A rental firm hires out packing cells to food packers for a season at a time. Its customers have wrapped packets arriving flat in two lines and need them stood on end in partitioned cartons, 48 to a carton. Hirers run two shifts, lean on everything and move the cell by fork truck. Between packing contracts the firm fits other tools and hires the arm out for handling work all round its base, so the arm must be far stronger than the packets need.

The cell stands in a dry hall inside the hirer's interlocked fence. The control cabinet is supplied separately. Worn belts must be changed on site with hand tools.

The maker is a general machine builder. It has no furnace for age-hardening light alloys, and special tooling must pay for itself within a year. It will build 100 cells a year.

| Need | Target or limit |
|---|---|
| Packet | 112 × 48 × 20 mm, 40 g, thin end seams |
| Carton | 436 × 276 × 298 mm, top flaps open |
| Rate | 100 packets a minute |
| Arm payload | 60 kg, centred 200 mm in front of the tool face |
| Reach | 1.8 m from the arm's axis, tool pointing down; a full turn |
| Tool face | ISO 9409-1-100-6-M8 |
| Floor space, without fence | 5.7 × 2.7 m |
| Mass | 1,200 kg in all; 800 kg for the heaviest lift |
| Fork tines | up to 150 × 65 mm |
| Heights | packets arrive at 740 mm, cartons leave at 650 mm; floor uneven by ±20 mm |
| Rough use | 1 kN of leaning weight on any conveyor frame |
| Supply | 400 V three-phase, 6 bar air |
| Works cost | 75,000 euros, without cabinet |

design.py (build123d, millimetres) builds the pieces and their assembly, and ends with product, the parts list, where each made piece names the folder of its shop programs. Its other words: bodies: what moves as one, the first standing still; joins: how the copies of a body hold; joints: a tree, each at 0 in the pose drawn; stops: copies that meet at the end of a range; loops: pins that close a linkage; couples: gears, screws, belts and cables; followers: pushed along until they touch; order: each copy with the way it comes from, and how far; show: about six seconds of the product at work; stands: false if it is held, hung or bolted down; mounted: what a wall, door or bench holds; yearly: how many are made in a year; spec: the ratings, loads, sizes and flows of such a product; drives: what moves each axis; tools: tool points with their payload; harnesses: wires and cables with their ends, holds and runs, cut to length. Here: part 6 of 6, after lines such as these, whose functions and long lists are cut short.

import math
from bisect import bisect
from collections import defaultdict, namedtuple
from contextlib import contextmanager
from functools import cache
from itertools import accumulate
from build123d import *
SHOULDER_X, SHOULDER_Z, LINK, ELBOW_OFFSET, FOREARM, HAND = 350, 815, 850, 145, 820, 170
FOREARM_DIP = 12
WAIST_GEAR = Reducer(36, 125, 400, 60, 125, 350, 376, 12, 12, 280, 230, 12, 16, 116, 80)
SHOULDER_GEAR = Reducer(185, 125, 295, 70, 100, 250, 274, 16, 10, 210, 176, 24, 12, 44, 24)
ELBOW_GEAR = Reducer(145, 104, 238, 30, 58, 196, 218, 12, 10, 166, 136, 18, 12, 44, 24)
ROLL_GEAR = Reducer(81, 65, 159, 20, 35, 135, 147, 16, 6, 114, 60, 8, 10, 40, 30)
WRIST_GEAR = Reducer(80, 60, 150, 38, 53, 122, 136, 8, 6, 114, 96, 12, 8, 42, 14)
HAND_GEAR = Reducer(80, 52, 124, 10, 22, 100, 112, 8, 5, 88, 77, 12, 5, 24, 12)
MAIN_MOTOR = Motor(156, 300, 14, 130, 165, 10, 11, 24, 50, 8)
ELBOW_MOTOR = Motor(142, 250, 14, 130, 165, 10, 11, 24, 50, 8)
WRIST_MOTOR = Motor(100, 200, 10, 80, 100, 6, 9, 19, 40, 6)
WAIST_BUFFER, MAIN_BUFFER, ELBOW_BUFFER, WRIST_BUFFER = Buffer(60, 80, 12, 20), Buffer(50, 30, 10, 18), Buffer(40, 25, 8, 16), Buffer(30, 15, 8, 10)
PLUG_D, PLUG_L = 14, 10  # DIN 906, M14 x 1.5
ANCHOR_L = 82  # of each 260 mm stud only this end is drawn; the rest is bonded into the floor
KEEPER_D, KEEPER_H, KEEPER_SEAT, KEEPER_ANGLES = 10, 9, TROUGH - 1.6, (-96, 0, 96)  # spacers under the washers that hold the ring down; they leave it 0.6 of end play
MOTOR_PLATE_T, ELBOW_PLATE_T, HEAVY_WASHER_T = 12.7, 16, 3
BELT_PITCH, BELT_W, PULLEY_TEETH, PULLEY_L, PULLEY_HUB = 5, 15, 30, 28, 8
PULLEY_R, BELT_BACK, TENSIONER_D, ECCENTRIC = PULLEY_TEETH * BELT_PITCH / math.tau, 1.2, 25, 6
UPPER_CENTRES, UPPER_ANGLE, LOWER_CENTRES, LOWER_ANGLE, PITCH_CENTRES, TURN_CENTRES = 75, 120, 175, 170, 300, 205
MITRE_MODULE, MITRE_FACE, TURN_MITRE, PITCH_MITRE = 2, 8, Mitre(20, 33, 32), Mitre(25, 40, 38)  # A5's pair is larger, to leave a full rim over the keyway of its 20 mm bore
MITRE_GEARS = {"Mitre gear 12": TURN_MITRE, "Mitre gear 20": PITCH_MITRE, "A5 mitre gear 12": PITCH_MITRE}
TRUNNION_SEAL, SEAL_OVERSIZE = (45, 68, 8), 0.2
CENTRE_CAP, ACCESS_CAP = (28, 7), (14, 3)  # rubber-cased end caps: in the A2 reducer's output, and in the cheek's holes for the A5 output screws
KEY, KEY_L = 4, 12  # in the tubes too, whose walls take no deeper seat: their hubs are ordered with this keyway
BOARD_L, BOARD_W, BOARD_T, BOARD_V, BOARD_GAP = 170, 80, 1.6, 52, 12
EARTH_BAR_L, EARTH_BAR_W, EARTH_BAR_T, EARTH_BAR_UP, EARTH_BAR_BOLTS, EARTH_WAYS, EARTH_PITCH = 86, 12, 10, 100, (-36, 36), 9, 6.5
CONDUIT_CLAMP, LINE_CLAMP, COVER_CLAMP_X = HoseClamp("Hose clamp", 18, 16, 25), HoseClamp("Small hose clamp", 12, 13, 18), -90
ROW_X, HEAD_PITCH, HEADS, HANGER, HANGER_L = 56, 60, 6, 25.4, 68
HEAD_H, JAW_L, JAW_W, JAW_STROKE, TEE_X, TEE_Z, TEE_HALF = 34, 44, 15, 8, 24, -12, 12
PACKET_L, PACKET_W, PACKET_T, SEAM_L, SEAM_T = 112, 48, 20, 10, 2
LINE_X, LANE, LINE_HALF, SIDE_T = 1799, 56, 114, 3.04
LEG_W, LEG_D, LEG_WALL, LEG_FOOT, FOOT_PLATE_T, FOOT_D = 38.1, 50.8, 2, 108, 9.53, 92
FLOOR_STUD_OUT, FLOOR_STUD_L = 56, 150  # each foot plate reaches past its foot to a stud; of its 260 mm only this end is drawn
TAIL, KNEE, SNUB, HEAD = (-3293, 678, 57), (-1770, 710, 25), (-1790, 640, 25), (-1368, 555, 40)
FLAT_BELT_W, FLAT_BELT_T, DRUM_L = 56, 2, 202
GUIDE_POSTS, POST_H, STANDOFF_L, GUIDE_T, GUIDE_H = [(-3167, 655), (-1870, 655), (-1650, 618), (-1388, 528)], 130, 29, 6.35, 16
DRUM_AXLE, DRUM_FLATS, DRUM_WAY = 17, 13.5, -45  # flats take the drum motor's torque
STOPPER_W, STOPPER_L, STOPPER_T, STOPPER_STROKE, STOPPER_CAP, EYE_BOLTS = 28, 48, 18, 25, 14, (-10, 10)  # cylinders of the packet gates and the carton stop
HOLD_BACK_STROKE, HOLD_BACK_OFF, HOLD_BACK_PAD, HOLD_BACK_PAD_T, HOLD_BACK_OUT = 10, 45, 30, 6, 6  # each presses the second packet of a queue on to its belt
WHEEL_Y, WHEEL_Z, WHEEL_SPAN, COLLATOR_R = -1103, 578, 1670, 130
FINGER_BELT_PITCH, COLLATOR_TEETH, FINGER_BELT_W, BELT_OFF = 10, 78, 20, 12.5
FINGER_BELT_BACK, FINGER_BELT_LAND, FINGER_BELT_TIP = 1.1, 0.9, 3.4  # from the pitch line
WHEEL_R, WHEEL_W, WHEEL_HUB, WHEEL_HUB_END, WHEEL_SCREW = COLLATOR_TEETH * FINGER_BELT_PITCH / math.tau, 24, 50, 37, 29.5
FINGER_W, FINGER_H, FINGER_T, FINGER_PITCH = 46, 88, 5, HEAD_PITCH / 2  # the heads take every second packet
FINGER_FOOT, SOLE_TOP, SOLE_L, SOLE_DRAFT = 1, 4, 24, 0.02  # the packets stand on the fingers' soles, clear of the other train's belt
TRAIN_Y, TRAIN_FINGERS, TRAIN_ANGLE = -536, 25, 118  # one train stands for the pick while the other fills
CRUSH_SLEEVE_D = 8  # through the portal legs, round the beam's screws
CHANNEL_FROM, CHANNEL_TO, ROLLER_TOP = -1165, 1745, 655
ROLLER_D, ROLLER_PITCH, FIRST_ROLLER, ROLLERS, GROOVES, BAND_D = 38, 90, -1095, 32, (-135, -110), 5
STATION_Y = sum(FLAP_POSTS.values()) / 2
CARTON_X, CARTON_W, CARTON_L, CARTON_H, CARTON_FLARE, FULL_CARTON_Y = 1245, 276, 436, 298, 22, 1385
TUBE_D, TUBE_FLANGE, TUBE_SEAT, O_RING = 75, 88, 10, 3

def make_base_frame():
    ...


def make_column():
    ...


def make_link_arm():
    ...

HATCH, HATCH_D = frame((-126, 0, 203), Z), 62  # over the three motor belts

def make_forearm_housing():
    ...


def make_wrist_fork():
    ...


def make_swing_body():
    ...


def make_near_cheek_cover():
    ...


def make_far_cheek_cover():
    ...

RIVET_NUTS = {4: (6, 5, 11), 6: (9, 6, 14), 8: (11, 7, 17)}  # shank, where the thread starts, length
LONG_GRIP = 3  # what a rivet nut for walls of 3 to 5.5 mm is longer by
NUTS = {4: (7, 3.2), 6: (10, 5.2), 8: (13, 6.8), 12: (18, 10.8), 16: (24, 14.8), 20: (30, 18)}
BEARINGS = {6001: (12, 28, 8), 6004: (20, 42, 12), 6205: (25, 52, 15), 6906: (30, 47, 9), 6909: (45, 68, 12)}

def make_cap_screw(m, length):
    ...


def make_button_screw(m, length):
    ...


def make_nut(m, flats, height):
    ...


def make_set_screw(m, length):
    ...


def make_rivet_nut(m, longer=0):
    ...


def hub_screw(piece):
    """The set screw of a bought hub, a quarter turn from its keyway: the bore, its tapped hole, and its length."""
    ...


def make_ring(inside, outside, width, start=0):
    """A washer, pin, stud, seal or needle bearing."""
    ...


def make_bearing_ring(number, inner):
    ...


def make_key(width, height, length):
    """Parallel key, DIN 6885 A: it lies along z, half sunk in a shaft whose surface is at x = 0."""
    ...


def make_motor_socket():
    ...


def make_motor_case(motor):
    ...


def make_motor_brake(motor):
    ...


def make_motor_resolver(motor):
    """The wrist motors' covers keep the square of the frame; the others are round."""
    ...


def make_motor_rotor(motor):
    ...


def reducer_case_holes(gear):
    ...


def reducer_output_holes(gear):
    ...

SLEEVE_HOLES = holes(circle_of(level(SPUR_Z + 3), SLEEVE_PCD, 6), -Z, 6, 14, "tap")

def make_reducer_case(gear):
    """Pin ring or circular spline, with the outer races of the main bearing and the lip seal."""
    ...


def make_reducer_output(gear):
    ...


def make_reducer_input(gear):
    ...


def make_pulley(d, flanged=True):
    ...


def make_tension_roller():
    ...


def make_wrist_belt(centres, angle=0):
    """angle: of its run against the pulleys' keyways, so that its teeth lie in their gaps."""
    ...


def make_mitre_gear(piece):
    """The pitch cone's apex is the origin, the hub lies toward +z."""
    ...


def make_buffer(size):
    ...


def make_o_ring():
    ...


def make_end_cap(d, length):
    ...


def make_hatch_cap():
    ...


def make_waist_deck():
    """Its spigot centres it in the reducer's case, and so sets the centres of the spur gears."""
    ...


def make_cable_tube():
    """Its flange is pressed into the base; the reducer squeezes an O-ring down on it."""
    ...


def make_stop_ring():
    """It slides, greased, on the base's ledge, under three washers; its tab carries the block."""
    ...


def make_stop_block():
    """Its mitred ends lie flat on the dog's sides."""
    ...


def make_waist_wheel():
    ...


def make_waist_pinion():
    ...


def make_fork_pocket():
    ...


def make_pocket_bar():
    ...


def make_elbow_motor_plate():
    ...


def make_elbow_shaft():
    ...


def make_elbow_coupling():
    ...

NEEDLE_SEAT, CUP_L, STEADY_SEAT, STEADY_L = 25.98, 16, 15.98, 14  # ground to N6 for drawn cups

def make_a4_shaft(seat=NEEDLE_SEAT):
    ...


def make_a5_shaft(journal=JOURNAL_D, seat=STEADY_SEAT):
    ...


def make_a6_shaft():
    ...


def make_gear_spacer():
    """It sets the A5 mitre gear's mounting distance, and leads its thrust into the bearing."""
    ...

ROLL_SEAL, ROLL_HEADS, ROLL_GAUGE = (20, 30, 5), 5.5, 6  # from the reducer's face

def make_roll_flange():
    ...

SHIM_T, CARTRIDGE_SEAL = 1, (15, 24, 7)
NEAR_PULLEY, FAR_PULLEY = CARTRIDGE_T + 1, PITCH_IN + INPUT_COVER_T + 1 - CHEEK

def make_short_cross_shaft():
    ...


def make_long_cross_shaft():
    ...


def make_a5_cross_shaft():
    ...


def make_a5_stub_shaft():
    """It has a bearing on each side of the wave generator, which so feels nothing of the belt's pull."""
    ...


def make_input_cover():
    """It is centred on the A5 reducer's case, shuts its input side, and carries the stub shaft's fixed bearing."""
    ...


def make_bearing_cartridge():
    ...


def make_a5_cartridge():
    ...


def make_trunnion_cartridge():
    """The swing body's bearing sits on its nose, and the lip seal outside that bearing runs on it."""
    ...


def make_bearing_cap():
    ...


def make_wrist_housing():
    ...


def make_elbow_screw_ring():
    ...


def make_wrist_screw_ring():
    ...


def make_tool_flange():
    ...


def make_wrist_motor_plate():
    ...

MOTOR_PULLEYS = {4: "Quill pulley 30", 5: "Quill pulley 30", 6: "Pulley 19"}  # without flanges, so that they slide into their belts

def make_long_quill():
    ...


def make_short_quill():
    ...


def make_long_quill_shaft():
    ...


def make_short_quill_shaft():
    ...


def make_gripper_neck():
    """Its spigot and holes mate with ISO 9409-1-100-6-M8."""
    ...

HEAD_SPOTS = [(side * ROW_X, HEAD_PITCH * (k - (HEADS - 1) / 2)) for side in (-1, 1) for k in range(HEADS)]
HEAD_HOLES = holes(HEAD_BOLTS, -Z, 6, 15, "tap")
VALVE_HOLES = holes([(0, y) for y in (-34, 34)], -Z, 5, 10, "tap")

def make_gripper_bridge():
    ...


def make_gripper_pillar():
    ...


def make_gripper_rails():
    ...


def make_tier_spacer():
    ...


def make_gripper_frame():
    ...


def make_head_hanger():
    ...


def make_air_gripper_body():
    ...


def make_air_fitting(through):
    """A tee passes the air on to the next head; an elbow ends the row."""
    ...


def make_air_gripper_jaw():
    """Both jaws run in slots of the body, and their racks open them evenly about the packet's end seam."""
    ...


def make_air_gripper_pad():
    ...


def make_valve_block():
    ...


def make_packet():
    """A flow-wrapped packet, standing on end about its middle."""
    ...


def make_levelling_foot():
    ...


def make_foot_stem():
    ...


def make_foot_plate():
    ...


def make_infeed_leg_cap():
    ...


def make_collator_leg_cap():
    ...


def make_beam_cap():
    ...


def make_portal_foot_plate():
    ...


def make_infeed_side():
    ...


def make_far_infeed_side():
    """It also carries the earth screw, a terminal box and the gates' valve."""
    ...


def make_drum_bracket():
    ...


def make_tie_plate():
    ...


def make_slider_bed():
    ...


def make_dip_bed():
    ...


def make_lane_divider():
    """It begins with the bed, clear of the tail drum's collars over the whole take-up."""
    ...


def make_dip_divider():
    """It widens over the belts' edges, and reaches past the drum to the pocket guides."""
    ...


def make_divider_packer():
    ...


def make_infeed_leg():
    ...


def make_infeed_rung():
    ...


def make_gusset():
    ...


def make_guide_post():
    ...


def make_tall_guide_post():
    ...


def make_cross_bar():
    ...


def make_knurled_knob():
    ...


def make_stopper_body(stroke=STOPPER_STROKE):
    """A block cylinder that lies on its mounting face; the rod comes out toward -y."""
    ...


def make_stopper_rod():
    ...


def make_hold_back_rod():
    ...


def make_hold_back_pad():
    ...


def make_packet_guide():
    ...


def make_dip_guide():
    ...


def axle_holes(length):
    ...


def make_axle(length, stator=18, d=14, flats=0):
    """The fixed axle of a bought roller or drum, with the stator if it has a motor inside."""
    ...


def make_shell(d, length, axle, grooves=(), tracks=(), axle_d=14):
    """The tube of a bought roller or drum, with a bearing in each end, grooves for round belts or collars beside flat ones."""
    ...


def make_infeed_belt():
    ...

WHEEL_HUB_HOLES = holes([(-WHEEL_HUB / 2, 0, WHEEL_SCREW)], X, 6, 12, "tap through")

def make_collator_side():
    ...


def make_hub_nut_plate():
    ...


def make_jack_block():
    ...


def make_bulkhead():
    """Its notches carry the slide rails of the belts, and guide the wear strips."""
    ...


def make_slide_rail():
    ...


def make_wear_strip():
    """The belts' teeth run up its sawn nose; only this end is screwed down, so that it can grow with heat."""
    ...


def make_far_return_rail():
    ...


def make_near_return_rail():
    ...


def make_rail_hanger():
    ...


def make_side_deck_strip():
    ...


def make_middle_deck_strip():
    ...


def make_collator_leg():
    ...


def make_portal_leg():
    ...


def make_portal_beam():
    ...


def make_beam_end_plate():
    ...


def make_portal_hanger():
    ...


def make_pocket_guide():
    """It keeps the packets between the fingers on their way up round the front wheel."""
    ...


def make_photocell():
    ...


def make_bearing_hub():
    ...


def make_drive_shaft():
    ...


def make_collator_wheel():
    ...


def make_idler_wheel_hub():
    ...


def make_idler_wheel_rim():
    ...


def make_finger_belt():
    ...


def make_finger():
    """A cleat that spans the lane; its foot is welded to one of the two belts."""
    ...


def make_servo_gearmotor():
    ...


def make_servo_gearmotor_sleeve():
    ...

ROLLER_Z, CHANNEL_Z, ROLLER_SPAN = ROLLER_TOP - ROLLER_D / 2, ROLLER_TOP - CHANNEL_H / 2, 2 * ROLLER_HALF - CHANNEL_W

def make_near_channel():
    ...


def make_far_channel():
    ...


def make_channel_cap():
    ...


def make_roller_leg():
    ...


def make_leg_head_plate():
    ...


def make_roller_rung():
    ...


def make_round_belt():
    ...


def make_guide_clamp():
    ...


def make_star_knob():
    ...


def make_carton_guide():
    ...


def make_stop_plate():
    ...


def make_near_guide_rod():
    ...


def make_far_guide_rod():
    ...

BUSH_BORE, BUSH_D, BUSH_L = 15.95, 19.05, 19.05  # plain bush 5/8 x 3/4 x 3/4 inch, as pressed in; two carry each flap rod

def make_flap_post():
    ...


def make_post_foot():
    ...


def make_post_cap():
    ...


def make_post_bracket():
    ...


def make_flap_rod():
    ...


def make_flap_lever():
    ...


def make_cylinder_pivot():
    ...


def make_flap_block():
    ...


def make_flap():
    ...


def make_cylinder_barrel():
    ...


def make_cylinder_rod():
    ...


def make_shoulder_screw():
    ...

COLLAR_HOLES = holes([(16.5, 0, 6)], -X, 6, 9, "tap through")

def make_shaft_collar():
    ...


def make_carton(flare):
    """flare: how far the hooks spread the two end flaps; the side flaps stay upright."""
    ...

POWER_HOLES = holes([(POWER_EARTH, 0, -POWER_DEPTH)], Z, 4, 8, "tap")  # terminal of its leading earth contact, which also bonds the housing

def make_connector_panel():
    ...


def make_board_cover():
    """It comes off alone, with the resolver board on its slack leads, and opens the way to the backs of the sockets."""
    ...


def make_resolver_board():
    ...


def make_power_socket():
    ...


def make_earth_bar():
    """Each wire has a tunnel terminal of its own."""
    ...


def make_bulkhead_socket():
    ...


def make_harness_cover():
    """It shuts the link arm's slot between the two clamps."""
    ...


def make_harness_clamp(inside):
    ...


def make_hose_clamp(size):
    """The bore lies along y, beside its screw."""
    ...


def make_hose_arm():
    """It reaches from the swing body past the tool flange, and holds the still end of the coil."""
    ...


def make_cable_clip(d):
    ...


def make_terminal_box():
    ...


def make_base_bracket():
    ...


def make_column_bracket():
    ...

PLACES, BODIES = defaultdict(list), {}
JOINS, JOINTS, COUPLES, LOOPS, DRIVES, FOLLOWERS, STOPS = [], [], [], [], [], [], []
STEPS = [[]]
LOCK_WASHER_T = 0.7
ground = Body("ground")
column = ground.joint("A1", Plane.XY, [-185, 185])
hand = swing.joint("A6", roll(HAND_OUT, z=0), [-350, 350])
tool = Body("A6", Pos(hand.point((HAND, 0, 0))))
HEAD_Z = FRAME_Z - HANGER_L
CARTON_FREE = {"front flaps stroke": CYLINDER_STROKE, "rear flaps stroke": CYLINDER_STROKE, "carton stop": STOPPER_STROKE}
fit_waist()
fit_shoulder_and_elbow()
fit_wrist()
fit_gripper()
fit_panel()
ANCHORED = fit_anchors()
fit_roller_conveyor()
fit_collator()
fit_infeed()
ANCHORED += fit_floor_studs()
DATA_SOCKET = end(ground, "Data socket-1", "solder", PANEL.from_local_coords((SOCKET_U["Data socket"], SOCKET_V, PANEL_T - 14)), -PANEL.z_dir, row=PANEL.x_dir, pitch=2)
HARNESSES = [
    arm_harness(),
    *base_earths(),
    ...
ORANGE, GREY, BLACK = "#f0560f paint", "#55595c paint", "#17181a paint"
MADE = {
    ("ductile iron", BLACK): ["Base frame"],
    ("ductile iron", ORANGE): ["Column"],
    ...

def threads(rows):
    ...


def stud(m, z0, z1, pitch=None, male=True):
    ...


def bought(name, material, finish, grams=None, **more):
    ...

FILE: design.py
def bill():
    pieces = {name: {"folder": name.lower().replace(" ", "_"), "material": material, "finish": finish} for (material, finish), names in MADE.items() for name in names}
    for name in PLACES:
        kind, _, size = name.rpartition(" ")
        standard = {"Screw": "ISO4762", "Earth screw": "ISO4762", "Button screw": "ISO7380", "Set screw": "ISO4026", "Nut": "ISO4032", "Washer": "ISO7089", "Dowel": "ISO2338"}.get(kind)
        if standard:
            pieces[name] = {"bought": f"{standard} {size}", "finish": "blackened steel" if kind == "Screw" or size == "M8x16" else "zinc steel"}
        elif name.endswith(("outer ring", "inner ring")):
            number = int(name.split()[1])
            pieces[name] = {"bought": f"BEARING {number}"} if number < 6900 else bought("sealed ball bearing {}-2RS, {} x {} x {}".format(number, *BEARINGS[number]), "bearing steel", "steel")
        elif kind == "Rivet nut":
            shank, start, length = RIVET_NUTS[int(size[1:])]
            pieces[name] = bought(f"knurled flush blind rivet nut {size}, {shank} x {length}", "steel", "zinc steel", threads=stud(int(size[1:]), -start, -length, male=False))
        elif kind == "Long rivet nut":
            shank, start, length = RIVET_NUTS[int(size[1:])]
            pieces[name] = bought(f"knurled flush blind rivet nut {size}, {shank} x {length + LONG_GRIP}, grip 3 to 5.5", "steel", "zinc steel", threads=stud(int(size[1:]), -start - LONG_GRIP, -length - LONG_GRIP, male=False))
        elif kind == "Key":
            pieces[name] = bought(f"parallel key DIN 6885 A {size}", "steel C45", "steel")
        elif kind in ("Pulley", "Quill pulley"):
            key, flanges = WRIST_MOTOR.key if int(size) == WRIST_MOTOR.shaft_d else KEY, "no" if name in MOTOR_PULLEYS.values() else "two"
            pieces[name] = bought(f"timing pulley HTD 5M, {PULLEY_TEETH} teeth, 15 mm belt, {flanges} flanges, bore {size}, keyway {key} to order", "steel", "zinc steel", threads=threads(hub_screw(name)[1]))
        elif name in MITRE_GEARS:
            pieces[name] = bought(f"hardened mitre bevel gear, module {MITRE_MODULE}, {MITRE_GEARS[name].teeth} teeth, bore {size}, keyway {KEY} to order", "case-hardened steel", "steel", threads=threads(hub_screw(name)[1]))
    for kind, name, grams, gear in (
            ("Waist", "hollow cycloidal reducer, frame 320C, 36 to 1, 3136 N m, with main bearing and seal", (39000, 35000, 4000), WAIST_GEAR),
            ("Shoulder", "cycloidal reducer, frame 380N, 185 to 1, 3724 N m, with main bearing and output seal", (16000, 27000, 1000), SHOULDER_GEAR),
            ("Elbow", "cycloidal reducer, frame 160N, 145 to 1, 1600 N m, with main bearing, sealed at both ends", (8000, 13200, 800), ELBOW_GEAR),
            ("Roll", "hollow-shaft cycloidal reducer, frame 160, 81 to 1, 412 N m, main bearing for 1660 N m, sealed, greased for life", (2300, 3700, 300), ROLL_GEAR),
            ("Wrist", "strain wave reducer, compact unit 40, 80 to 1, 268 N m, with crossed roller bearing and seal", (1100, 3600, 300), WRIST_GEAR),
            ("Hand", "strain wave reducer, compact unit 32, 80 to 1, 153 N m, with crossed roller bearing and seal", (850, 2030, 120), HAND_GEAR)):
        for part, mass, rows in zip(("case", "output", "input"), grams, (reducer_case_holes(gear), reducer_output_holes(gear), SLEEVE_HOLES * (gear == WAIST_GEAR))):
            pieces[f"{kind} reducer {part}"] = bought(name, "alloy steel", ORANGE if part == "case" and gear.m == 10 else "steel", mass, threads=threads(rows))
    for size in (WAIST_BUFFER, MAIN_BUFFER, ELBOW_BUFFER, WRIST_BUFFER):
        pieces[f"Buffer {size.d}"] = bought(f"solid polyurethane buffer {size.d} x {size.height}, 92 Shore A, on a steel plate with M{size.m} stud", "TPU", "black rubber", threads=stud(size.m, 0, -size.stud))
    for kind, rating, grams in (
            ("Main", "4.9 kW at 2000 rpm, 27 N m and 10.5 A at standstill, 4000 rpm at most", 24000),
            ("Elbow", "3.3 kW at 2400 rpm, 16 N m and 8 A at standstill, 4000 rpm at most", 16000),
            ("Wrist", "1.4 kW at 4000 rpm, 4.2 N m and 3.5 A at standstill, 6000 rpm at most", 6000)):
        for part, mass in (("case", 0.6 * grams), ("rotor", 0.2 * grams), ("brake", 0.15 * grams), ("resolver", 0.05 * grams), ("socket", 60)):
            pieces[f"{kind} motor {part}"] = bought(f"AC servo motor 400 V {rating}, with shaft seal, 24 V spring brake and resolver", "steel", "steel" if part == "rotor" else BLACK, mass)
    for name, centres in (("Far cheek", PITCH_CENTRES), ("Near cheek", TURN_CENTRES), ("Lower motor", LOWER_CENTRES), ("Upper motor", UPPER_CENTRES)):
        pieces[f"{name} belt"] = bought(f"timing belt HTD 5M, 15 wide, endless, {2 * centres + PULLEY_TEETH * BELT_PITCH} long", "rubber", "black rubber", flexible=True)
    for kind, name, span, finish, grams in (
            ("Drum motor", "drum motor 80 x 202, 230 V 120 W, 0.5 m/s, geared, axle with flats", 2 * LINE_HALF, GREY, 3800), ("Tail drum", "idler drum 114 x 202 on ball bearings", 2 * LINE_HALF, GREY, None),
            ("Belt roller", "belt roller 50 x 202 on ball bearings", 2 * LINE_HALF, "zinc steel", None), ("Roller", "conveyor roller 38 x 488 on ball bearings, two grooves", ROLLER_SPAN, "#e6e6e8 paint", None),
            ("Motor roller", "motor roller 38 x 472, 24 V 30 W, geared, two grooves", ROLLER_SPAN, "#e6e6e8 paint", 1200)):
        pieces[f"{kind} axle"] = bought(name, "steel", "steel", grams, threads=threads(axle_holes(span)))
        pieces[f"{kind} shell"] = bought(name, "steel", finish)
    gripper = "pneumatic parallel gripper, 16 mm cylinder with rack and pinion, single acting, spring closed, 30 N, with padded fingers and a push-in fitting"
    foot = "levelling foot M16 x 100, base 92, 800 kg"
    cylinder = "round air cylinder 20 x 40 with eyes, single acting, spring return, 188 N at 6 bar"
    stopper_cylinder = "block air cylinder 12 x 25, single acting, spring extended, 50 N at 6 bar, with rod cap and push-in fitting"
    hold_back_cylinder = "block air cylinder 12 x 10, single acting, spring retracted, 18 N at the 2 bar of its push-in regulator, with a soft pad"
    gearmotor = "servo gearmotor 230 V 750 W, 20 to 1, hollow shaft 25, with brake and encoder"
    idler = f"timing idler pulley AT10, {COLLATOR_TEETH} teeth, for a 20 mm belt, on a sealed ball bearing and a hub with bore 28 and keyway"
    return pieces | {
        "Anchor stud": bought("bonded anchor stud M20 x 260", "steel", "zinc steel", threads=stud(20, 0, -ANCHOR_L)),
        "Large washer": bought("large washer ISO 7093, M6, 18 x 1.6", "steel", "blackened steel"),
        "Heavy washer": bought(f"hardened washer DIN 6340, M6, 17 x {HEAVY_WASHER_T}", "steel", "blackened steel"),
        "Floor stud": bought("bonded anchor stud M12 x 260", "steel", "zinc steel", threads=stud(12, 0, -FLOOR_STUD_L)),
        "Crush sleeve": bought(f"spacer sleeve {CRUSH_SLEEVE_D} x 6.4 x {LEG_W}", "cold-drawn steel", "zinc steel"),
        "Keeper spacer": bought(f"spacer sleeve {KEEPER_D} x 6.4 x {KEEPER_H}", "steel", "zinc steel"),
        "Shaft seal": bought("radial shaft seal 75 x 95 x 10", "rubber NBR", "black rubber"),
        "Fork seal": bought("radial shaft seal {} x {} x {}".format(*ROLL_SEAL), "rubber NBR", "black rubber"),
        "Cartridge seal": bought("radial shaft seal {} x {} x {}".format(*CARTRIDGE_SEAL), "rubber NBR", "black rubber"),
        "Trunnion seal": bought("radial shaft seal {} x {} x {}".format(*TRUNNION_SEAL), "rubber NBR", "black rubber"),
        "Centre cap": bought("rubber-cased sealing end cap {} x {}".format(*CENTRE_CAP), "rubber NBR", "black rubber"),
        "Access cap": bought("rubber-cased sealing end cap {} x {}".format(*ACCESS_CAP), "rubber NBR", "black rubber"),
        "O-ring": {"bought": f"ORING {TUBE_FLANGE - 2 * O_RING}x{O_RING}", "material": "rubber NBR", "finish": "black rubber"},
        "Screw plug": bought("taper screw plug DIN 906 M14 x 1.5", "steel", "zinc steel", threads=stud(PLUG_D, 0, -PLUG_L)),
        "Hatch cap": bought(f"push-in cap for a {HATCH_D} mm hole", "PE", "#f0560f plastic"),
        "Gear shim": bought("shim washer DIN 988, 12 x 17 x 1, picked to set the backlash", "steel", "steel"),
        "Earth lock washer": bought("serrated lock washer DIN 6798 A 6.4", "spring steel", "zinc steel"),
        "Earth bar": bought(f"earth bar, {EARTH_WAYS} screw terminals to 6 mm2", "brass", "brass"),
        "Needle bearing": bought("sealed needle bearing HK2016-2RS", "bearing steel", "steel"),
        "Steady bearing": bought(f"sealed needle bearing HK1214-2RS, 12 x 16 x {STEADY_L}", "bearing steel", "steel"),
        "Flap bush": bought("dry-running polymer sleeve bush 5/8 x 3/4 x 3/4 inch", "PA6", "black plastic"),
        "Tension roller": bought(f"eccentric belt tension roller {TENSIONER_D} x 16 on a needle bearing", "steel", "steel"),
        "Roller spacer": bought(f"spacer sleeve 12 x 5.3 x {FAR_PULLEY - NEAR_PULLEY}", "steel", "zinc steel"),
        "Bonded seal": bought("bonded sealing washer M16", "steel", "zinc steel"),
        "Valve block": bought("solenoid valve 3/2, 24 V 2 W, on a manifold with push-in ports and M8 sockets", "aluminium", "#e8e8e8 paint", 320, threads=threads(VALVE_HOLES)),
        "Air gripper body": bought(gripper, "aluminium", "#dcdee0 paint", 110, threads=threads(HEAD_HOLES)),
        "Air gripper jaw": bought(gripper, "aluminium", BLACK),
        "Air gripper pad": bought(gripper, "rubber NBR", "black rubber"),
        "Air gripper tee": bought(gripper, "brass", "chrome"),
        "Air gripper elbow": bought(gripper, "brass", "chrome"),
        "Power socket": bought("heavy-duty bulkhead socket, size 24 B, 46 contacts and leading earth, 500 V 16 A", "aluminium", "aluminium", 330, threads=threads(POWER_HOLES)),
        "Data socket": bought("panel socket M12, 8 pins, 30 V 2 A", "brass", "chrome", threads=stud(16, 0, -14, 1.5)),
        "Tool socket": bought("panel socket M12, 4 pins, 60 V 4 A", "brass", "chrome", threads=stud(16, 0, -14, 1.5)),
        "Air inlet": bought("bulkhead push-in fitting for 6 mm hose, 10 bar", "brass", "chrome", threads=stud(16, 0, -14, 1.5)),
        "Lock nut": bought("lock nut M16 x 1.5", "brass", "chrome", threads=stud(16, 0, 4, 1.5, male=False)),
        "Board spacer": bought("hexagon spacer M3 x 12, threaded through", "brass", "brass", threads=stud(3, 0, BOARD_GAP, male=False)),
        **{f"Harness clamp {d}": bought(f"split flanged cable clamp with rubber insert, {d} mm", "PA6", "black plastic") for d in (27, 30, 33)},
        "Cable clip 7": bought("self-adhesive cable clip, 7 mm", "PA6", "black plastic"),
        "Cable clip 9": bought("self-adhesive cable clip, 9 mm", "PA6", "black plastic"),
        "Cable clip 4": bought("self-adhesive cable clip, 4 mm", "PA6", "black plastic"),
        "Terminal box": bought("terminal box IP65, 250 V 8 A, with four glands, and M23 sockets for power and for signals", "PC", GREY, 220),
        **{size.piece: bought(f"split hose clamp, {size.d} mm", "PP", "black plastic") for size in (CONDUIT_CLAMP, LINE_CLAMP)},
        "Levelling foot base": bought(foot, "PA6-GF30", "black plastic"),
        "Levelling foot stem": bought(foot, "steel", "zinc steel", threads=stud(16, 44, LEG_FOOT + 35)),
        "Infeed belt": bought("flat conveyor belt, PU, 56 x 2, with a pinned joint", "TPU", "black rubber", flexible=True),
        "Finger belt": bought(f"timing belt AT10, PU, {FINGER_BELT_W} wide, {2 * WHEEL_SPAN + COLLATOR_TEETH * FINGER_BELT_PITCH} long, with a pinned joint", "TPU", "#8a8d90 plastic", flexible=True),
        "Round belt": bought("round belt, PU, 5 mm, endless", "TPU", "#4a2f2f plastic", flexible=True),
        "Collator wheel": bought(f"timing pulley AT10, {COLLATOR_TEETH} teeth, for a 20 mm belt, bore 28, keyway", "aluminium", GREY, threads=threads(WHEEL_HUB_HOLES)),
        "Idler wheel rim": bought(idler, "aluminium", GREY),
        "Idler wheel hub": bought(idler, "steel", "steel", threads=threads(WHEEL_HUB_HOLES)),
        "Stopper body": bought(stopper_cylinder, "aluminium", "aluminium", 60),
        "Stopper rod": bought(stopper_cylinder, "stainless steel", "chrome", 15),
        "Hold-back body": bought(hold_back_cylinder, "aluminium", "aluminium", 65),
        "Hold-back rod": bought(hold_back_cylinder, "stainless steel", "chrome", 25),
        "Hold-back pad": bought(hold_back_cylinder, "silicone", "black rubber"),
        "Hold-back spacer": bought(f"spacer sleeve 10 x 4.3 x {HOLD_BACK_OFF}", "aluminium", "aluminium"),
        "Knurled knob": bought("knurled knob 28 with stud M8 x 25", "PA6", "black plastic", 22, threads=stud(8, 0, -25)),
        "Servo gearmotor case": bought(gearmotor, "aluminium", GREY, 6200),
        "Servo gearmotor sleeve": bought(gearmotor, "steel", "steel", 400),
        "Guide spacer": bought(f"spacer sleeve 10 x 5.3 x {STANDOFF_L}", "stainless steel", "stainless steel"),
        "Photocell": bought("diffuse photoelectric sensor 24 V, PNP, with lead", "ABS", "black plastic", 30),
        "Star knob": bought("star knob 42 with stud M8 x 24", "PA6", "black plastic", 35, threads=stud(8, 0, 24)),
        "Shaft collar": bought("set collar 5/8 inch", "stainless steel", "stainless steel", threads=threads(COLLAR_HOLES)),
        "Air cylinder barrel": bought(cylinder, "stainless steel", "stainless steel", 190),
        "Air cylinder rod": bought(cylinder, "stainless steel", "chrome", 80),
        "Shoulder screw": bought("shoulder screw ISO 7379 8 x 12, M6", "alloy steel", "blackened steel", threads=stud(6, 0, -9)),
        "Packet": bought("wrapped packet 112 x 48 x 20", "card", "#dcbf94 paint", 40, prop=True),
        "Open carton": bought("corrugated carton with partitions, flaps spread", "card", "#c4a35e paint", 350, prop=True),
        "Carton": bought("corrugated carton with partitions", "card", "#c4a35e paint", 350, prop=True),
    }


def reach(x, y, z):
    """The joint moves that set the tool flange there, pointing down, with its rows along the conveyors."""
    out, up, fore = math.hypot(x, y) - SHOULDER_X, z + HAND - SHOULDER_Z, math.hypot(FOREARM, ELBOW_OFFSET)
    span = math.hypot(out, up)
    a2 = math.atan2(out, up) - math.acos((LINK ** 2 + span ** 2 - fore ** 2) / (2 * LINK * span))
    dip = math.degrees(math.atan2(LINK * math.cos(a2) - up, out - LINK * math.sin(a2)) + math.atan2(ELBOW_OFFSET, FOREARM)) - FOREARM_DIP
    a1 = math.degrees(math.atan2(y, x))
    return {name: round(value, 2) for name, value in {"A1": a1, "A2": math.degrees(a2), "A3": dip - math.degrees(a2), "A4": 0, "A5": -dip, "A6": a1}.items()}


SEAM_DROP = HEAD_H + JAW_L - SEAM_L + 1 - HEAD_Z  # from the flange to the top of a held packet
PICK_Y, PICK_Z = TRAIN_Y + 17.5 * FINGER_PITCH, WHEEL_Z + WHEEL_R + FINGER_BELT_BACK + SOLE_TOP + PACKET_L + SEAM_DROP
PLACE_X, PLACE_Y, PLACE_Z = CARTON_X - ROW_X / 2, STATION_Y + FINGER_PITCH / 2, ROLLER_TOP + 6 + PACKET_L + SEAM_DROP  # the first of four places
TRAIN_STEP = round(math.degrees(FINGER_PITCH / WHEEL_R), 2)


def jaws(stroke):
    return {f"jaw {k + 1}": stroke for k in range(len(HEAD_SPOTS))}


def gates(stroke):
    """The hold-backs come down 4 mm, as on to a packet, while the gates are up."""
    return {f"{lane} {name}": travel for lane in ("far", "near") for name, travel in (("gate", stroke), ("hold-back", min(stroke, 4)))}


def copies(piece, shape):
    return [place * shape for place in PLACES[piece]]


if __name__ == "__main__":
    assembly = Compound(children=[
        *copies("Base frame", make_base_frame()),  # Base frame
        *copies("Cable tube", make_cable_tube()),  # Cable tube
        *copies("O-ring", make_o_ring()),  # O-ring
        *copies("Stop block", make_stop_block()),  # Stop block
        *copies("Stop ring", make_stop_ring()),  # Stop ring
        *copies("Buffer 60", make_buffer(WAIST_BUFFER)),  # Buffer 60
        *copies("Keeper spacer", make_ring(6.4, KEEPER_D, KEEPER_H)),  # Keeper spacer
        *copies("Buffer 50", make_buffer(MAIN_BUFFER)),  # Buffer 50
        *copies("Column", make_column()),  # Column
        *copies("Waist reducer case", make_reducer_case(WAIST_GEAR)),  # Waist reducer case
        *copies("Waist reducer output", make_reducer_output(WAIST_GEAR)),  # Waist reducer output
        *copies("Waist reducer input", make_reducer_input(WAIST_GEAR)),  # Waist reducer input
        *copies("Screw plug", make_set_screw(PLUG_D, PLUG_L)),  # Screw plug
        *copies("Waist wheel", make_waist_wheel()),  # Waist wheel
        *copies("Screw M6x30", make_cap_screw(6, 30)),  # Screw M6x30
        *copies("Waist deck", make_waist_deck()),  # Waist deck
        *copies("Shaft seal", make_ring(TUBE_D, 95, 10)),  # Shaft seal
        *copies("Bonded seal", make_ring(16.7, 24, 1.5)),  # Bonded seal
        *copies("Screw M16x25", make_cap_screw(16, 25)),  # Screw M16x25
        *copies("Screw M12x80", make_cap_screw(12, 80)),  # Screw M12x80
        *copies("Screw M12x110", make_cap_screw(12, 110)),  # Screw M12x110
        *copies("Screw M16x55", make_cap_screw(16, 55)),  # Screw M16x55
        *copies("Base bracket", make_base_bracket()),  # Base bracket
        *copies("Harness clamp 30", make_harness_clamp(30)),  # Harness clamp 30
        *copies("Harness clamp 33", make_harness_clamp(33)),  # Harness clamp 33
        *copies("Screw M6x18", make_cap_screw(6, 18)),  # Screw M6x18
        *copies("Nut M6", make_nut(6, *NUTS[6])),  # Nut M6
        *copies("Earth lock washer", make_ring(6.4, 11, LOCK_WASHER_T)),  # Earth lock washer
        *copies("Earth screw M6x16", make_cap_screw(6, 16)),  # Earth screw M6x16
        *copies("Earth screw M4x8", make_cap_screw(4, 8)),  # Earth screw M4x8
        *copies("Earth bar", make_earth_bar()),  # Earth bar
        *copies("Screw M8x16", make_cap_screw(8, 16)),  # Screw M8x16
        *copies("Main motor case", make_motor_case(MAIN_MOTOR)),  # Main motor case
        *copies("Main motor rotor", make_motor_rotor(MAIN_MOTOR)),  # Main motor rotor
        *copies("Main motor brake", make_motor_brake(MAIN_MOTOR)),  # Main motor brake
        *copies("Main motor resolver", make_motor_resolver(MAIN_MOTOR)),  # Main motor resolver
        *copies("Main motor socket", make_motor_socket()),  # Main motor socket
        *copies("Waist pinion", make_waist_pinion()),  # Waist pinion
        *copies("Set screw M6x8", make_set_screw(6, 8)),  # Set screw M6x8
        *copies("Screw M10x35", make_cap_screw(10, 35)),  # Screw M10x35
        *copies("Pocket bar", make_pocket_bar()),  # Pocket bar
        *copies("Fork pocket", make_fork_pocket()),  # Fork pocket
        *copies("Screw M12x30", make_cap_screw(12, 30)),  # Screw M12x30
        *copies("Column bracket", make_column_bracket()),  # Column bracket
        *copies("Link arm", make_link_arm()),  # Link arm
        *copies("Shoulder reducer case", make_reducer_case(SHOULDER_GEAR)),  # Shoulder reducer case
        *copies("Shoulder reducer output", make_reducer_output(SHOULDER_GEAR)),  # Shoulder reducer output
        *copies("Shoulder reducer input", make_reducer_input(SHOULDER_GEAR)),  # Shoulder reducer input
        *copies("Centre cap", make_end_cap(*CENTRE_CAP)),  # Centre cap
        *copies("Screw M12x140", make_cap_screw(12, 140)),  # Screw M12x140
        *copies("Elbow reducer case", make_reducer_case(ELBOW_GEAR)),  # Elbow reducer case
        *copies("Elbow reducer output", make_reducer_output(ELBOW_GEAR)),  # Elbow reducer output
        *copies("Elbow reducer input", make_reducer_input(ELBOW_GEAR)),  # Elbow reducer input
        *copies("Screw M12x120", make_cap_screw(12, 120)),  # Screw M12x120
        *copies("Screw M10x65", make_cap_screw(10, 65)),  # Screw M10x65
        *copies("Screw M10x30", make_cap_screw(10, 30)),  # Screw M10x30
        *copies("Forearm housing", make_forearm_housing()),  # Forearm housing
        *copies("Elbow screw ring", make_elbow_screw_ring()),  # Elbow screw ring
        *copies("Screw M10x50", make_cap_screw(10, 50)),  # Screw M10x50
        *copies("Buffer 40", make_buffer(ELBOW_BUFFER)),  # Buffer 40
        *copies("Elbow shaft", make_elbow_shaft()),  # Elbow shaft
        *copies("Key 8x7x32", make_key(8, 7, 32)),  # Key 8x7x32
        *copies("Elbow coupling", make_elbow_coupling()),  # Elbow coupling
        *copies("Elbow motor plate", make_elbow_motor_plate()),  # Elbow motor plate
        *copies("Screw M8x30", make_cap_screw(8, 30)),  # Screw M8x30
        *copies("Elbow motor case", make_motor_case(ELBOW_MOTOR)),  # Elbow motor case
        *copies("Elbow motor rotor", make_motor_rotor(ELBOW_MOTOR)),  # Elbow motor rotor
        *copies("Elbow motor brake", make_motor_brake(ELBOW_MOTOR)),  # Elbow motor brake
        *copies("Elbow motor resolver", make_motor_resolver(ELBOW_MOTOR)),  # Elbow motor resolver
        *copies("Elbow motor socket", make_motor_socket()),  # Elbow motor socket
        *copies("Hose clamp", make_hose_clamp(CONDUIT_CLAMP)),  # Hose clamp
        *copies("Small hose clamp", make_hose_clamp(LINE_CLAMP)),  # Small hose clamp
        *copies("Hose arm", make_hose_arm()),  # Hose arm
        *copies("Screw M5x10", make_cap_screw(5, 10)),  # Screw M5x10
        *copies("Screw M6x35", make_cap_screw(6, 35)),  # Screw M6x35
        *copies("Bearing 6906 outer ring", make_bearing_ring(6906, inner=False)),  # Bearing 6906 outer ring
        *copies("Bearing 6906 inner ring", make_bearing_ring(6906, inner=True)),  # Bearing 6906 inner ring
        *copies("A4 shaft", make_a4_shaft()),  # A4 shaft
        *copies("Key 4x4x12", make_key(KEY, KEY, KEY_L)),  # Key 4x4x12
        *copies("Needle bearing", make_ring(20.06, 26, CUP_L)),  # Needle bearing
        *copies("Roll reducer case", make_reducer_case(ROLL_GEAR)),  # Roll reducer case
        *copies("Roll reducer output", make_reducer_output(ROLL_GEAR)),  # Roll reducer output
        *copies("Roll reducer input", make_reducer_input(ROLL_GEAR)),  # Roll reducer input
        *copies("Wrist housing", make_wrist_housing()),  # Wrist housing
        *copies("Screw M6x40", make_cap_screw(6, 40)),  # Screw M6x40
        *copies("Wrist fork", make_wrist_fork()),  # Wrist fork
        *copies("Roll flange", make_roll_flange()),  # Roll flange
        *copies("Fork seal", make_ring(*ROLL_SEAL)),  # Fork seal
        *copies("Bearing 6004 outer ring", make_bearing_ring(6004, inner=False)),  # Bearing 6004 outer ring
        *copies("Bearing 6004 inner ring", make_bearing_ring(6004, inner=True)),  # Bearing 6004 inner ring
        *copies("Screw M8x25", make_cap_screw(8, 25)),  # Screw M8x25
        *copies("A5 shaft", make_a5_shaft()),  # A5 shaft
        *copies("Steady bearing", make_ring(12.06, 16, STEADY_L)),  # Steady bearing
        *copies("Gear spacer", make_gear_spacer()),  # Gear spacer
        *copies("Mitre gear 20", make_mitre_gear("Mitre gear 20")),  # Mitre gear 20
        *copies("Set screw M4x5", make_set_screw(4, 5)),  # Set screw M4x5
        *copies("A6 shaft", make_a6_shaft()),  # A6 shaft
        *copies("Mitre gear 12", make_mitre_gear("Mitre gear 12")),  # Mitre gear 12
        *copies("A5 mitre gear 12", make_mitre_gear("A5 mitre gear 12")),  # A5 mitre gear 12
        *copies("Gear shim", make_ring(12.1, 17, SHIM_T)),  # Gear shim
        *copies("Bearing cap", make_bearing_cap()),  # Bearing cap
        *copies("Buffer 30", make_buffer(WRIST_BUFFER)),  # Buffer 30

        *copies("Bearing 6001 outer ring", make_bearing_ring(6001, inner=False)),  # Bearing 6001 outer ring
        *copies("Bearing 6001 inner ring", make_bearing_ring(6001, inner=True)),  # Bearing 6001 inner ring
        *copies("Screw M5x18", make_cap_screw(5, 18)),  # Screw M5x18
        *copies("Bearing cartridge", make_bearing_cartridge()),  # Bearing cartridge
        *copies("A5 cartridge", make_a5_cartridge()),  # A5 cartridge
        *copies("Trunnion cartridge", make_trunnion_cartridge()),  # Trunnion cartridge
        *copies("Screw M4x20", make_cap_screw(4, 20)),  # Screw M4x20
        *copies("A5 cross shaft", make_a5_cross_shaft()),  # A5 cross shaft
        *copies("Long cross shaft", make_long_cross_shaft()),  # Long cross shaft
        *copies("Cartridge seal", make_ring(*CARTRIDGE_SEAL)),  # Cartridge seal
        *copies("Screw M4x12", make_cap_screw(4, 12)),  # Screw M4x12
        *copies("Short cross shaft", make_short_cross_shaft()),  # Short cross shaft
        *copies("Swing body", make_swing_body()),  # Swing body
        *copies("Wrist screw ring", make_wrist_screw_ring()),  # Wrist screw ring
        *copies("Bearing 6909 outer ring", make_bearing_ring(6909, inner=False)),  # Bearing 6909 outer ring
        *copies("Bearing 6909 inner ring", make_bearing_ring(6909, inner=True)),  # Bearing 6909 inner ring
        *copies("Trunnion seal", make_ring(TRUNNION_SEAL[0], TRUNNION_SEAL[1] + SEAL_OVERSIZE, TRUNNION_SEAL[2])),  # Trunnion seal
        *copies("Hand reducer case", make_reducer_case(HAND_GEAR)),  # Hand reducer case
        *copies("Hand reducer output", make_reducer_output(HAND_GEAR)),  # Hand reducer output
        *copies("Hand reducer input", make_reducer_input(HAND_GEAR)),  # Hand reducer input
        *copies("Screw M5x22", make_cap_screw(5, 22)),  # Screw M5x22
        *copies("Tool flange", make_tool_flange()),  # Tool flange
        *copies("Screw M5x16", make_cap_screw(5, 16)),  # Screw M5x16
        *copies("Wrist reducer case", make_reducer_case(WRIST_GEAR)),  # Wrist reducer case
        *copies("Wrist reducer output", make_reducer_output(WRIST_GEAR)),  # Wrist reducer output
        *copies("Wrist reducer input", make_reducer_input(WRIST_GEAR)),  # Wrist reducer input
        *copies("Screw M6x25", make_cap_screw(6, 25)),  # Screw M6x25
        *copies("A5 stub shaft", make_a5_stub_shaft()),  # A5 stub shaft
        *copies("Input cover", make_input_cover()),  # Input cover
        *copies("Screw M6x45", make_cap_screw(6, 45)),  # Screw M6x45
        *copies("Screw M8x80", make_cap_screw(8, 80)),  # Screw M8x80
        *copies("Access cap", make_end_cap(*ACCESS_CAP)),  # Access cap
        *copies("Pulley 12", make_pulley(12)),  # Pulley 12
        *copies("Pulley 30", make_pulley(30)),  # Pulley 30
        *copies("Long rivet nut M6", make_rivet_nut(6, LONG_GRIP)),  # Long rivet nut M6
        *copies("Far cheek belt", make_wrist_belt(PITCH_CENTRES)),  # Far cheek belt
        *copies("Roller spacer", make_ring(5.3, 12, FAR_PULLEY - NEAR_PULLEY)),  # Roller spacer
        *copies("Tension roller", make_tension_roller()),  # Tension roller
        *copies("Screw M5x60", make_cap_screw(5, 60)),  # Screw M5x60
        *copies("Far cheek cover", make_far_cheek_cover()),  # Far cheek cover
        *copies("Screw M5x35", make_cap_screw(5, 35)),  # Screw M5x35
        *copies("Near cheek belt", make_wrist_belt(TURN_CENTRES)),  # Near cheek belt
        *copies("Near cheek cover", make_near_cheek_cover()),  # Near cheek cover
        *copies("Pulley 20", make_pulley(20)),  # Pulley 20
        *copies("Dowel 6x20", make_ring(0, 6, 20)),  # Dowel 6x20
        *copies("Wrist motor plate", make_wrist_motor_plate()),  # Wrist motor plate
        *copies("Screw M6x22", make_cap_screw(6, 22)),  # Screw M6x22
        *copies("Wrist motor case", make_motor_case(WRIST_MOTOR)),  # Wrist motor case
        *copies("Wrist motor rotor", make_motor_rotor(WRIST_MOTOR)),  # Wrist motor rotor
        *copies("Wrist motor brake", make_motor_brake(WRIST_MOTOR)),  # Wrist motor brake
        *copies("Wrist motor resolver", make_motor_resolver(WRIST_MOTOR)),  # Wrist motor resolver
        *copies("Wrist motor socket", make_motor_socket()),  # Wrist motor socket
        *copies("Pulley 19", make_pulley(19, flanged=False)),  # Pulley 19
        *copies("Long quill", make_long_quill()),  # Long quill
        *copies("Long quill shaft", make_long_quill_shaft()),  # Long quill shaft
        *copies("Short quill", make_short_quill()),  # Short quill
        *copies("Short quill shaft", make_short_quill_shaft()),  # Short quill shaft
        *copies("Quill pulley 30", make_pulley(30, flanged=False)),  # Quill pulley 30
        *copies("Heavy washer", make_ring(6.4, 17, HEAVY_WASHER_T)),  # Heavy washer
        *copies("Upper motor belt", make_wrist_belt(UPPER_CENTRES, UPPER_ANGLE)),  # Upper motor belt
        *copies("Lower motor belt", make_wrist_belt(LOWER_CENTRES, LOWER_ANGLE)),  # Lower motor belt
        *copies("Hatch cap", make_hatch_cap()),  # Hatch cap
        *copies("Harness clamp 27", make_harness_clamp(27)),  # Harness clamp 27
        *copies("Screw M6x16", make_cap_screw(6, 16)),  # Screw M6x16
        *copies("Dowel 8x20", make_ring(0, 8, 20)),  # Dowel 8x20
        *copies("Gripper neck", make_gripper_neck()),  # Gripper neck
        *copies("Gripper bridge", make_gripper_bridge()),  # Gripper bridge
        *copies("Valve block", make_valve_block()),  # Valve block
        *copies("Button screw M5x20", make_button_screw(5, 20)),  # Button screw M5x20
        *copies("Gripper rails", make_gripper_rails()),  # Gripper rails
        *copies("Gripper pillar", make_gripper_pillar()),  # Gripper pillar
        *copies("Button screw M6x16", make_button_screw(6, 16)),  # Button screw M6x16
        *copies("Tier spacer", make_tier_spacer()),  # Tier spacer
        *copies("Gripper frame", make_gripper_frame()),  # Gripper frame
        *copies("Head hanger", make_head_hanger()),  # Head hanger
        *copies("Air gripper body", make_air_gripper_body()),  # Air gripper body
        *copies("Air gripper jaw", make_air_gripper_jaw()),  # Air gripper jaw
        *copies("Air gripper pad", make_air_gripper_pad()),  # Air gripper pad
        *copies("Air gripper elbow", make_air_fitting(through=False)),  # Air gripper elbow
        *copies("Screw M6x90", make_cap_screw(6, 90)),  # Screw M6x90
        *copies("Air gripper tee", make_air_fitting(through=True)),  # Air gripper tee
        *copies("Screw M6x20", make_cap_screw(6, 20)),  # Screw M6x20
        *copies("Packet", make_packet()),  # Packet
        *copies("Connector panel", make_connector_panel()),  # Connector panel
        *copies("Power socket", make_power_socket()),  # Power socket
        *copies("Nut M4", make_nut(4, *NUTS[4])),  # Nut M4
        *copies("Data socket", make_bulkhead_socket()),  # Data socket
        *copies("Tool socket", make_bulkhead_socket()),  # Tool socket
        *copies("Air inlet", make_bulkhead_socket()),  # Air inlet
        *copies("Lock nut", make_nut(16, 19, 4)),  # Lock nut
        *copies("Screw M6x12", make_cap_screw(6, 12)),  # Screw M6x12
        *copies("Board cover", make_board_cover()),  # Board cover
        *copies("Board spacer", make_nut(3, 5.5, BOARD_GAP)),  # Board spacer
        *copies("Screw M3x8", make_cap_screw(3, 8)),  # Screw M3x8
        *copies("Resolver board", make_resolver_board()),  # Resolver board
        *copies("Screw M3x6", make_cap_screw(3, 6)),  # Screw M3x6
        *copies("Harness cover", make_harness_cover()),  # Harness cover
        *copies("Anchor stud", make_ring(0, 20, ANCHOR_L, -ANCHOR_L)),  # Anchor stud
        *copies("Washer M20", make_ring(21, 37, 3)),  # Washer M20
        *copies("Nut M20", make_nut(20, *NUTS[20])),  # Nut M20
        *copies("Roller rung", make_roller_rung()),  # Roller rung
        *copies("Roller leg", make_roller_leg()),  # Roller leg
        *copies("Foot plate", make_foot_plate()),  # Foot plate
        *copies("Leg head plate", make_leg_head_plate()),  # Leg head plate
        *copies("Far channel", make_far_channel()),  # Far channel
        *copies("Channel cap", make_channel_cap()),  # Channel cap
        *copies("Near channel", make_near_channel()),  # Near channel
        *copies("Nut M16", make_nut(16, *NUTS[16])),  # Nut M16
        *copies("Levelling foot base", make_levelling_foot()),  # Levelling foot base
        *copies("Levelling foot stem", make_foot_stem()),  # Levelling foot stem
        *copies("Rivet nut M4", make_rivet_nut(4)),  # Rivet nut M4
        *copies("Terminal box", make_terminal_box()),  # Terminal box
        *copies("Screw M4x50", make_cap_screw(4, 50)),  # Screw M4x50
        *copies("Photocell", make_photocell()),  # Photocell
        *copies("Screw M4x22", make_cap_screw(4, 22)),  # Screw M4x22
        *copies("Cable clip 4", make_cable_clip(4)),  # Cable clip 4
        *copies("Screw M5x12", make_cap_screw(5, 12)),  # Screw M5x12
        *copies("Cable clip 7", make_cable_clip(7)),  # Cable clip 7
        *copies("Roller axle", make_axle(ROLLER_SPAN)),  # Roller axle
        *copies("Roller shell", make_shell(ROLLER_D, ROLLER_SPAN - 8, ROLLER_SPAN, GROOVES)),  # Roller shell
        *copies("Motor roller axle", make_axle(ROLLER_SPAN, 24)),  # Motor roller axle
        *copies("Motor roller shell", make_shell(ROLLER_D, ROLLER_SPAN - 24, ROLLER_SPAN, GROOVES)),  # Motor roller shell
        *copies("Round belt", make_round_belt()),  # Round belt
        *copies("Rivet nut M6", make_rivet_nut(6)),  # Rivet nut M6
        *copies("Guide clamp", make_guide_clamp()),  # Guide clamp
        *copies("Large washer", make_ring(6.4, 18, 1.6)),  # Large washer
        *copies("Carton guide", make_carton_guide()),  # Carton guide
        *copies("Far guide rod", make_far_guide_rod()),  # Far guide rod
        *copies("Star knob", make_star_knob()),  # Star knob
        *copies("Near guide rod", make_near_guide_rod()),  # Near guide rod
        *copies("Stop plate", make_stop_plate()),  # Stop plate
        *copies("Open carton", make_carton(CARTON_FLARE)),  # Open carton
        *copies("Carton", make_carton(0)),  # Carton
        *copies("Stopper body", make_stopper_body()),  # Stopper body
        *copies("Stopper rod", make_stopper_rod()),  # Stopper rod
        *copies("Screw M4x25", make_cap_screw(4, 25)),  # Screw M4x25
        *copies("Rivet nut M8", make_rivet_nut(8)),  # Rivet nut M8
        *copies("Flap post", make_flap_post()),  # Flap post
        *copies("Post foot", make_post_foot()),  # Post foot
        *copies("Post cap", make_post_cap()),  # Post cap
        *copies("Button screw M8x20", make_button_screw(8, 20)),  # Button screw M8x20
        *copies("Post bracket", make_post_bracket()),  # Post bracket
        *copies("Button screw M6x25", make_button_screw(6, 25)),  # Button screw M6x25
        *copies("Flap bush", make_ring(BUSH_BORE, BUSH_D, BUSH_L)),  # Flap bush
        *copies("Flap rod", make_flap_rod()),  # Flap rod
        *copies("Flap lever", make_flap_lever()),  # Flap lever
        *copies("Shaft collar", make_shaft_collar()),  # Shaft collar
        *copies("Flap block", make_flap_block()),  # Flap block
        *copies("Flap", make_flap()),  # Flap
        *copies("Screw M5x8", make_cap_screw(5, 8)),  # Screw M5x8
        *copies("Cylinder pivot", make_cylinder_pivot()),  # Cylinder pivot
        *copies("Air cylinder barrel", make_cylinder_barrel()),  # Air cylinder barrel
        *copies("Air cylinder rod", make_cylinder_rod()),  # Air cylinder rod
        *copies("Shoulder screw", make_shoulder_screw()),  # Shoulder screw
        *copies("Collator side", make_collator_side()),  # Collator side
        *copies("Bulkhead", make_bulkhead()),  # Bulkhead
        *copies("Rail hanger", make_rail_hanger()),  # Rail hanger
        *copies("Slide rail", make_slide_rail()),  # Slide rail
        *copies("Side deck strip", make_side_deck_strip()),  # Side deck strip
        *copies("Middle deck strip", make_middle_deck_strip()),  # Middle deck strip
        *copies("Collator leg", make_collator_leg()),  # Collator leg
        *copies("Collator leg cap", make_collator_leg_cap()),  # Collator leg cap
        *copies("Portal leg", make_portal_leg()),  # Portal leg
        *copies("Portal foot plate", make_portal_foot_plate()),  # Portal foot plate
        *copies("Beam cap", make_beam_cap()),  # Beam cap
        *copies("Jack block", make_jack_block()),  # Jack block
        *copies("Hub nut plate", make_hub_nut_plate()),  # Hub nut plate
        *copies("Collator wheel", make_collator_wheel()),  # Collator wheel
        *copies("Idler wheel rim", make_idler_wheel_rim()),  # Idler wheel rim
        *copies("Idler wheel hub", make_idler_wheel_hub()),  # Idler wheel hub
        *copies("Drive shaft", make_drive_shaft()),  # Drive shaft
        *copies("Bearing hub", make_bearing_hub()),  # Bearing hub
        *copies("Bearing 6205 outer ring", make_bearing_ring(6205, inner=False)),  # Bearing 6205 outer ring
        *copies("Bearing 6205 inner ring", make_bearing_ring(6205, inner=True)),  # Bearing 6205 inner ring
        *copies("Nut M8", make_nut(8, *NUTS[8])),  # Nut M8
        *copies("Screw M8x50", make_cap_screw(8, 50)),  # Screw M8x50
        *copies("Servo gearmotor case", make_servo_gearmotor()),  # Servo gearmotor case
        *copies("Servo gearmotor sleeve", make_servo_gearmotor_sleeve()),  # Servo gearmotor sleeve
        *copies("Screw M6x100", make_cap_screw(6, 100)),  # Screw M6x100
        *copies("Button screw M6x30", make_button_screw(6, 30)),  # Button screw M6x30
        *copies("Wear strip", make_wear_strip()),  # Wear strip
        *copies("Finger belt", make_finger_belt()),  # Finger belt
        *copies("Finger", make_finger()),  # Finger
        *copies("Far return rail", make_far_return_rail()),  # Far return rail
        *copies("Near return rail", make_near_return_rail()),  # Near return rail
        *copies("Portal beam", make_portal_beam()),  # Portal beam
        *copies("Beam end plate", make_beam_end_plate()),  # Beam end plate
        *copies("Portal hanger", make_portal_hanger()),  # Portal hanger
        *copies("Pocket guide", make_pocket_guide()),  # Pocket guide
        *copies("Crush sleeve", make_ring(6.4, CRUSH_SLEEVE_D, LEG_W)),  # Crush sleeve
        *copies("Button screw M6x50", make_button_screw(6, 50)),  # Button screw M6x50
        *copies("Slider bed", make_slider_bed()),  # Slider bed
        *copies("Far infeed side", make_far_infeed_side()),  # Far infeed side
        *copies("Infeed side", make_infeed_side()),  # Infeed side
        *copies("Dip bed", make_dip_bed()),  # Dip bed
        *copies("Lane divider", make_lane_divider()),  # Lane divider
        *copies("Divider packer", make_divider_packer()),  # Divider packer
        *copies("Dip divider", make_dip_divider()),  # Dip divider
        *copies("Gusset", make_gusset()),  # Gusset
        *copies("Tie plate", make_tie_plate()),  # Tie plate
        *copies("Drum bracket", make_drum_bracket()),  # Drum bracket
        *copies("Infeed rung", make_infeed_rung()),  # Infeed rung
        *copies("Infeed leg", make_infeed_leg()),  # Infeed leg
        *copies("Infeed leg cap", make_infeed_leg_cap()),  # Infeed leg cap
        *copies("Drum motor axle", make_axle(2 * LINE_HALF, 70, DRUM_AXLE, DRUM_FLATS)),  # Drum motor axle
        *copies("Drum motor shell", make_shell(2 * HEAD[2], DRUM_L, 2 * LINE_HALF, tracks=(-LANE, LANE), axle_d=DRUM_AXLE)),  # Drum motor shell
        *copies("Button screw M8x16", make_button_screw(8, 16)),  # Button screw M8x16
        *copies("Tail drum axle", make_axle(2 * LINE_HALF)),  # Tail drum axle
        *copies("Tail drum shell", make_shell(2 * TAIL[2], DRUM_L, 2 * LINE_HALF, tracks=(-LANE, LANE))),  # Tail drum shell
        *copies("Belt roller axle", make_axle(2 * LINE_HALF)),  # Belt roller axle
        *copies("Belt roller shell", make_shell(2 * KNEE[2], DRUM_L, 2 * LINE_HALF)),  # Belt roller shell
        *copies("Infeed belt", make_infeed_belt()),  # Infeed belt
        *copies("Guide post", make_guide_post()),  # Guide post
        *copies("Tall guide post", make_tall_guide_post()),  # Tall guide post
        *copies("Guide spacer", make_ring(5.3, 10, STANDOFF_L)),  # Guide spacer
        *copies("Packet guide", make_packet_guide()),  # Packet guide
        *copies("Dip guide", make_dip_guide()),  # Dip guide
        *copies("Screw M5x45", make_cap_screw(5, 45)),  # Screw M5x45
        *copies("Cross bar", make_cross_bar()),  # Cross bar
        *copies("Knurled knob", make_knurled_knob()),  # Knurled knob
        *copies("Hold-back spacer", make_ring(4.3, 10, HOLD_BACK_OFF)),  # Hold-back spacer
        *copies("Hold-back body", make_stopper_body(HOLD_BACK_STROKE)),  # Hold-back body
        *copies("Hold-back rod", make_hold_back_rod()),  # Hold-back rod
        *copies("Hold-back pad", make_hold_back_pad()),  # Hold-back pad
        *copies("Screw M4x70", make_cap_screw(4, 70)),  # Screw M4x70
        *copies("Cable clip 9", make_cable_clip(9)),  # Cable clip 9
        *copies("Screw M4x18", make_cap_screw(4, 18)),  # Screw M4x18
        *copies("Floor stud", make_ring(0, 12, FLOOR_STUD_L, -FLOOR_STUD_L)),  # Floor stud
        *copies("Washer M12", make_ring(13, 24, 2.5)),  # Washer M12
        *copies("Nut M12", make_nut(12, *NUTS[12])),  # Nut M12
    ])

product = {
    "name": "Carton-packing cell with a six-axis arm",
    "yearly": 100,
    "pieces": bill(),
    "bodies": BODIES,
    "joins": JOINS,
    "joints": JOINTS,
    "couples": COUPLES,
    "loops": LOOPS,
    "followers": FOLLOWERS,
    "stops": STOPS,
    "drives": DRIVES,
    "tools": [{"on": "Tool flange-1", "at": hand.point((HAND, 0, 0)), "payload_kg": 60}],
    "harnesses": HARNESSES,
    "order": STEPS[0],
    "stands": False,
    "mounted": ["Base frame-1", *ANCHORED],  # arm and conveyors are bolted down
    "show": [
        {"move": reach(PLACE_X, PLACE_Y, 1500) | gates(STOPPER_STROKE), "seconds": 0.5},
        {"move": reach(PLACE_X, PLACE_Y, PLACE_Z) | {"infeed": -360}, "seconds": 0.8},
        {"move": jaws(JAW_STROKE) | gates(0), "seconds": 0.3},
        {"move": reach(PLACE_X, PLACE_Y, 1620) | {"infeed": -720, "roller 21": -420, "carton": 139}, "seconds": 0.8},
        {"move": reach(LINE_X, PICK_Y, 1430) | {"filling train": -TRAIN_STEP}, "seconds": 0.8},
        {"move": reach(LINE_X, PICK_Y, PICK_Z + PACKET_L + 10), "seconds": 0.6},
        {"move": jaws(0), "seconds": 0.3},
        {"move": reach(1600, PICK_Y, 1650) | CARTON_FREE, "seconds": 0.6},
        {"move": reach(1050, -850, 1800) | {"A4": 45, "A6": 90, "loaded train": -2 * HEADS * TRAIN_STEP, "roller 13": -905, "open carton": 300}, "seconds": 1.2},
        {"move": dict.fromkeys(("A1", "A2", "A3", "A4", "A5", "A6"), 0), "seconds": 1.2},
    ],
    "spec": {"grams": 1000000, "volts": 400},  # the arm's 665 kg, and an estimate of 335 kg for gripper and conveyors
}
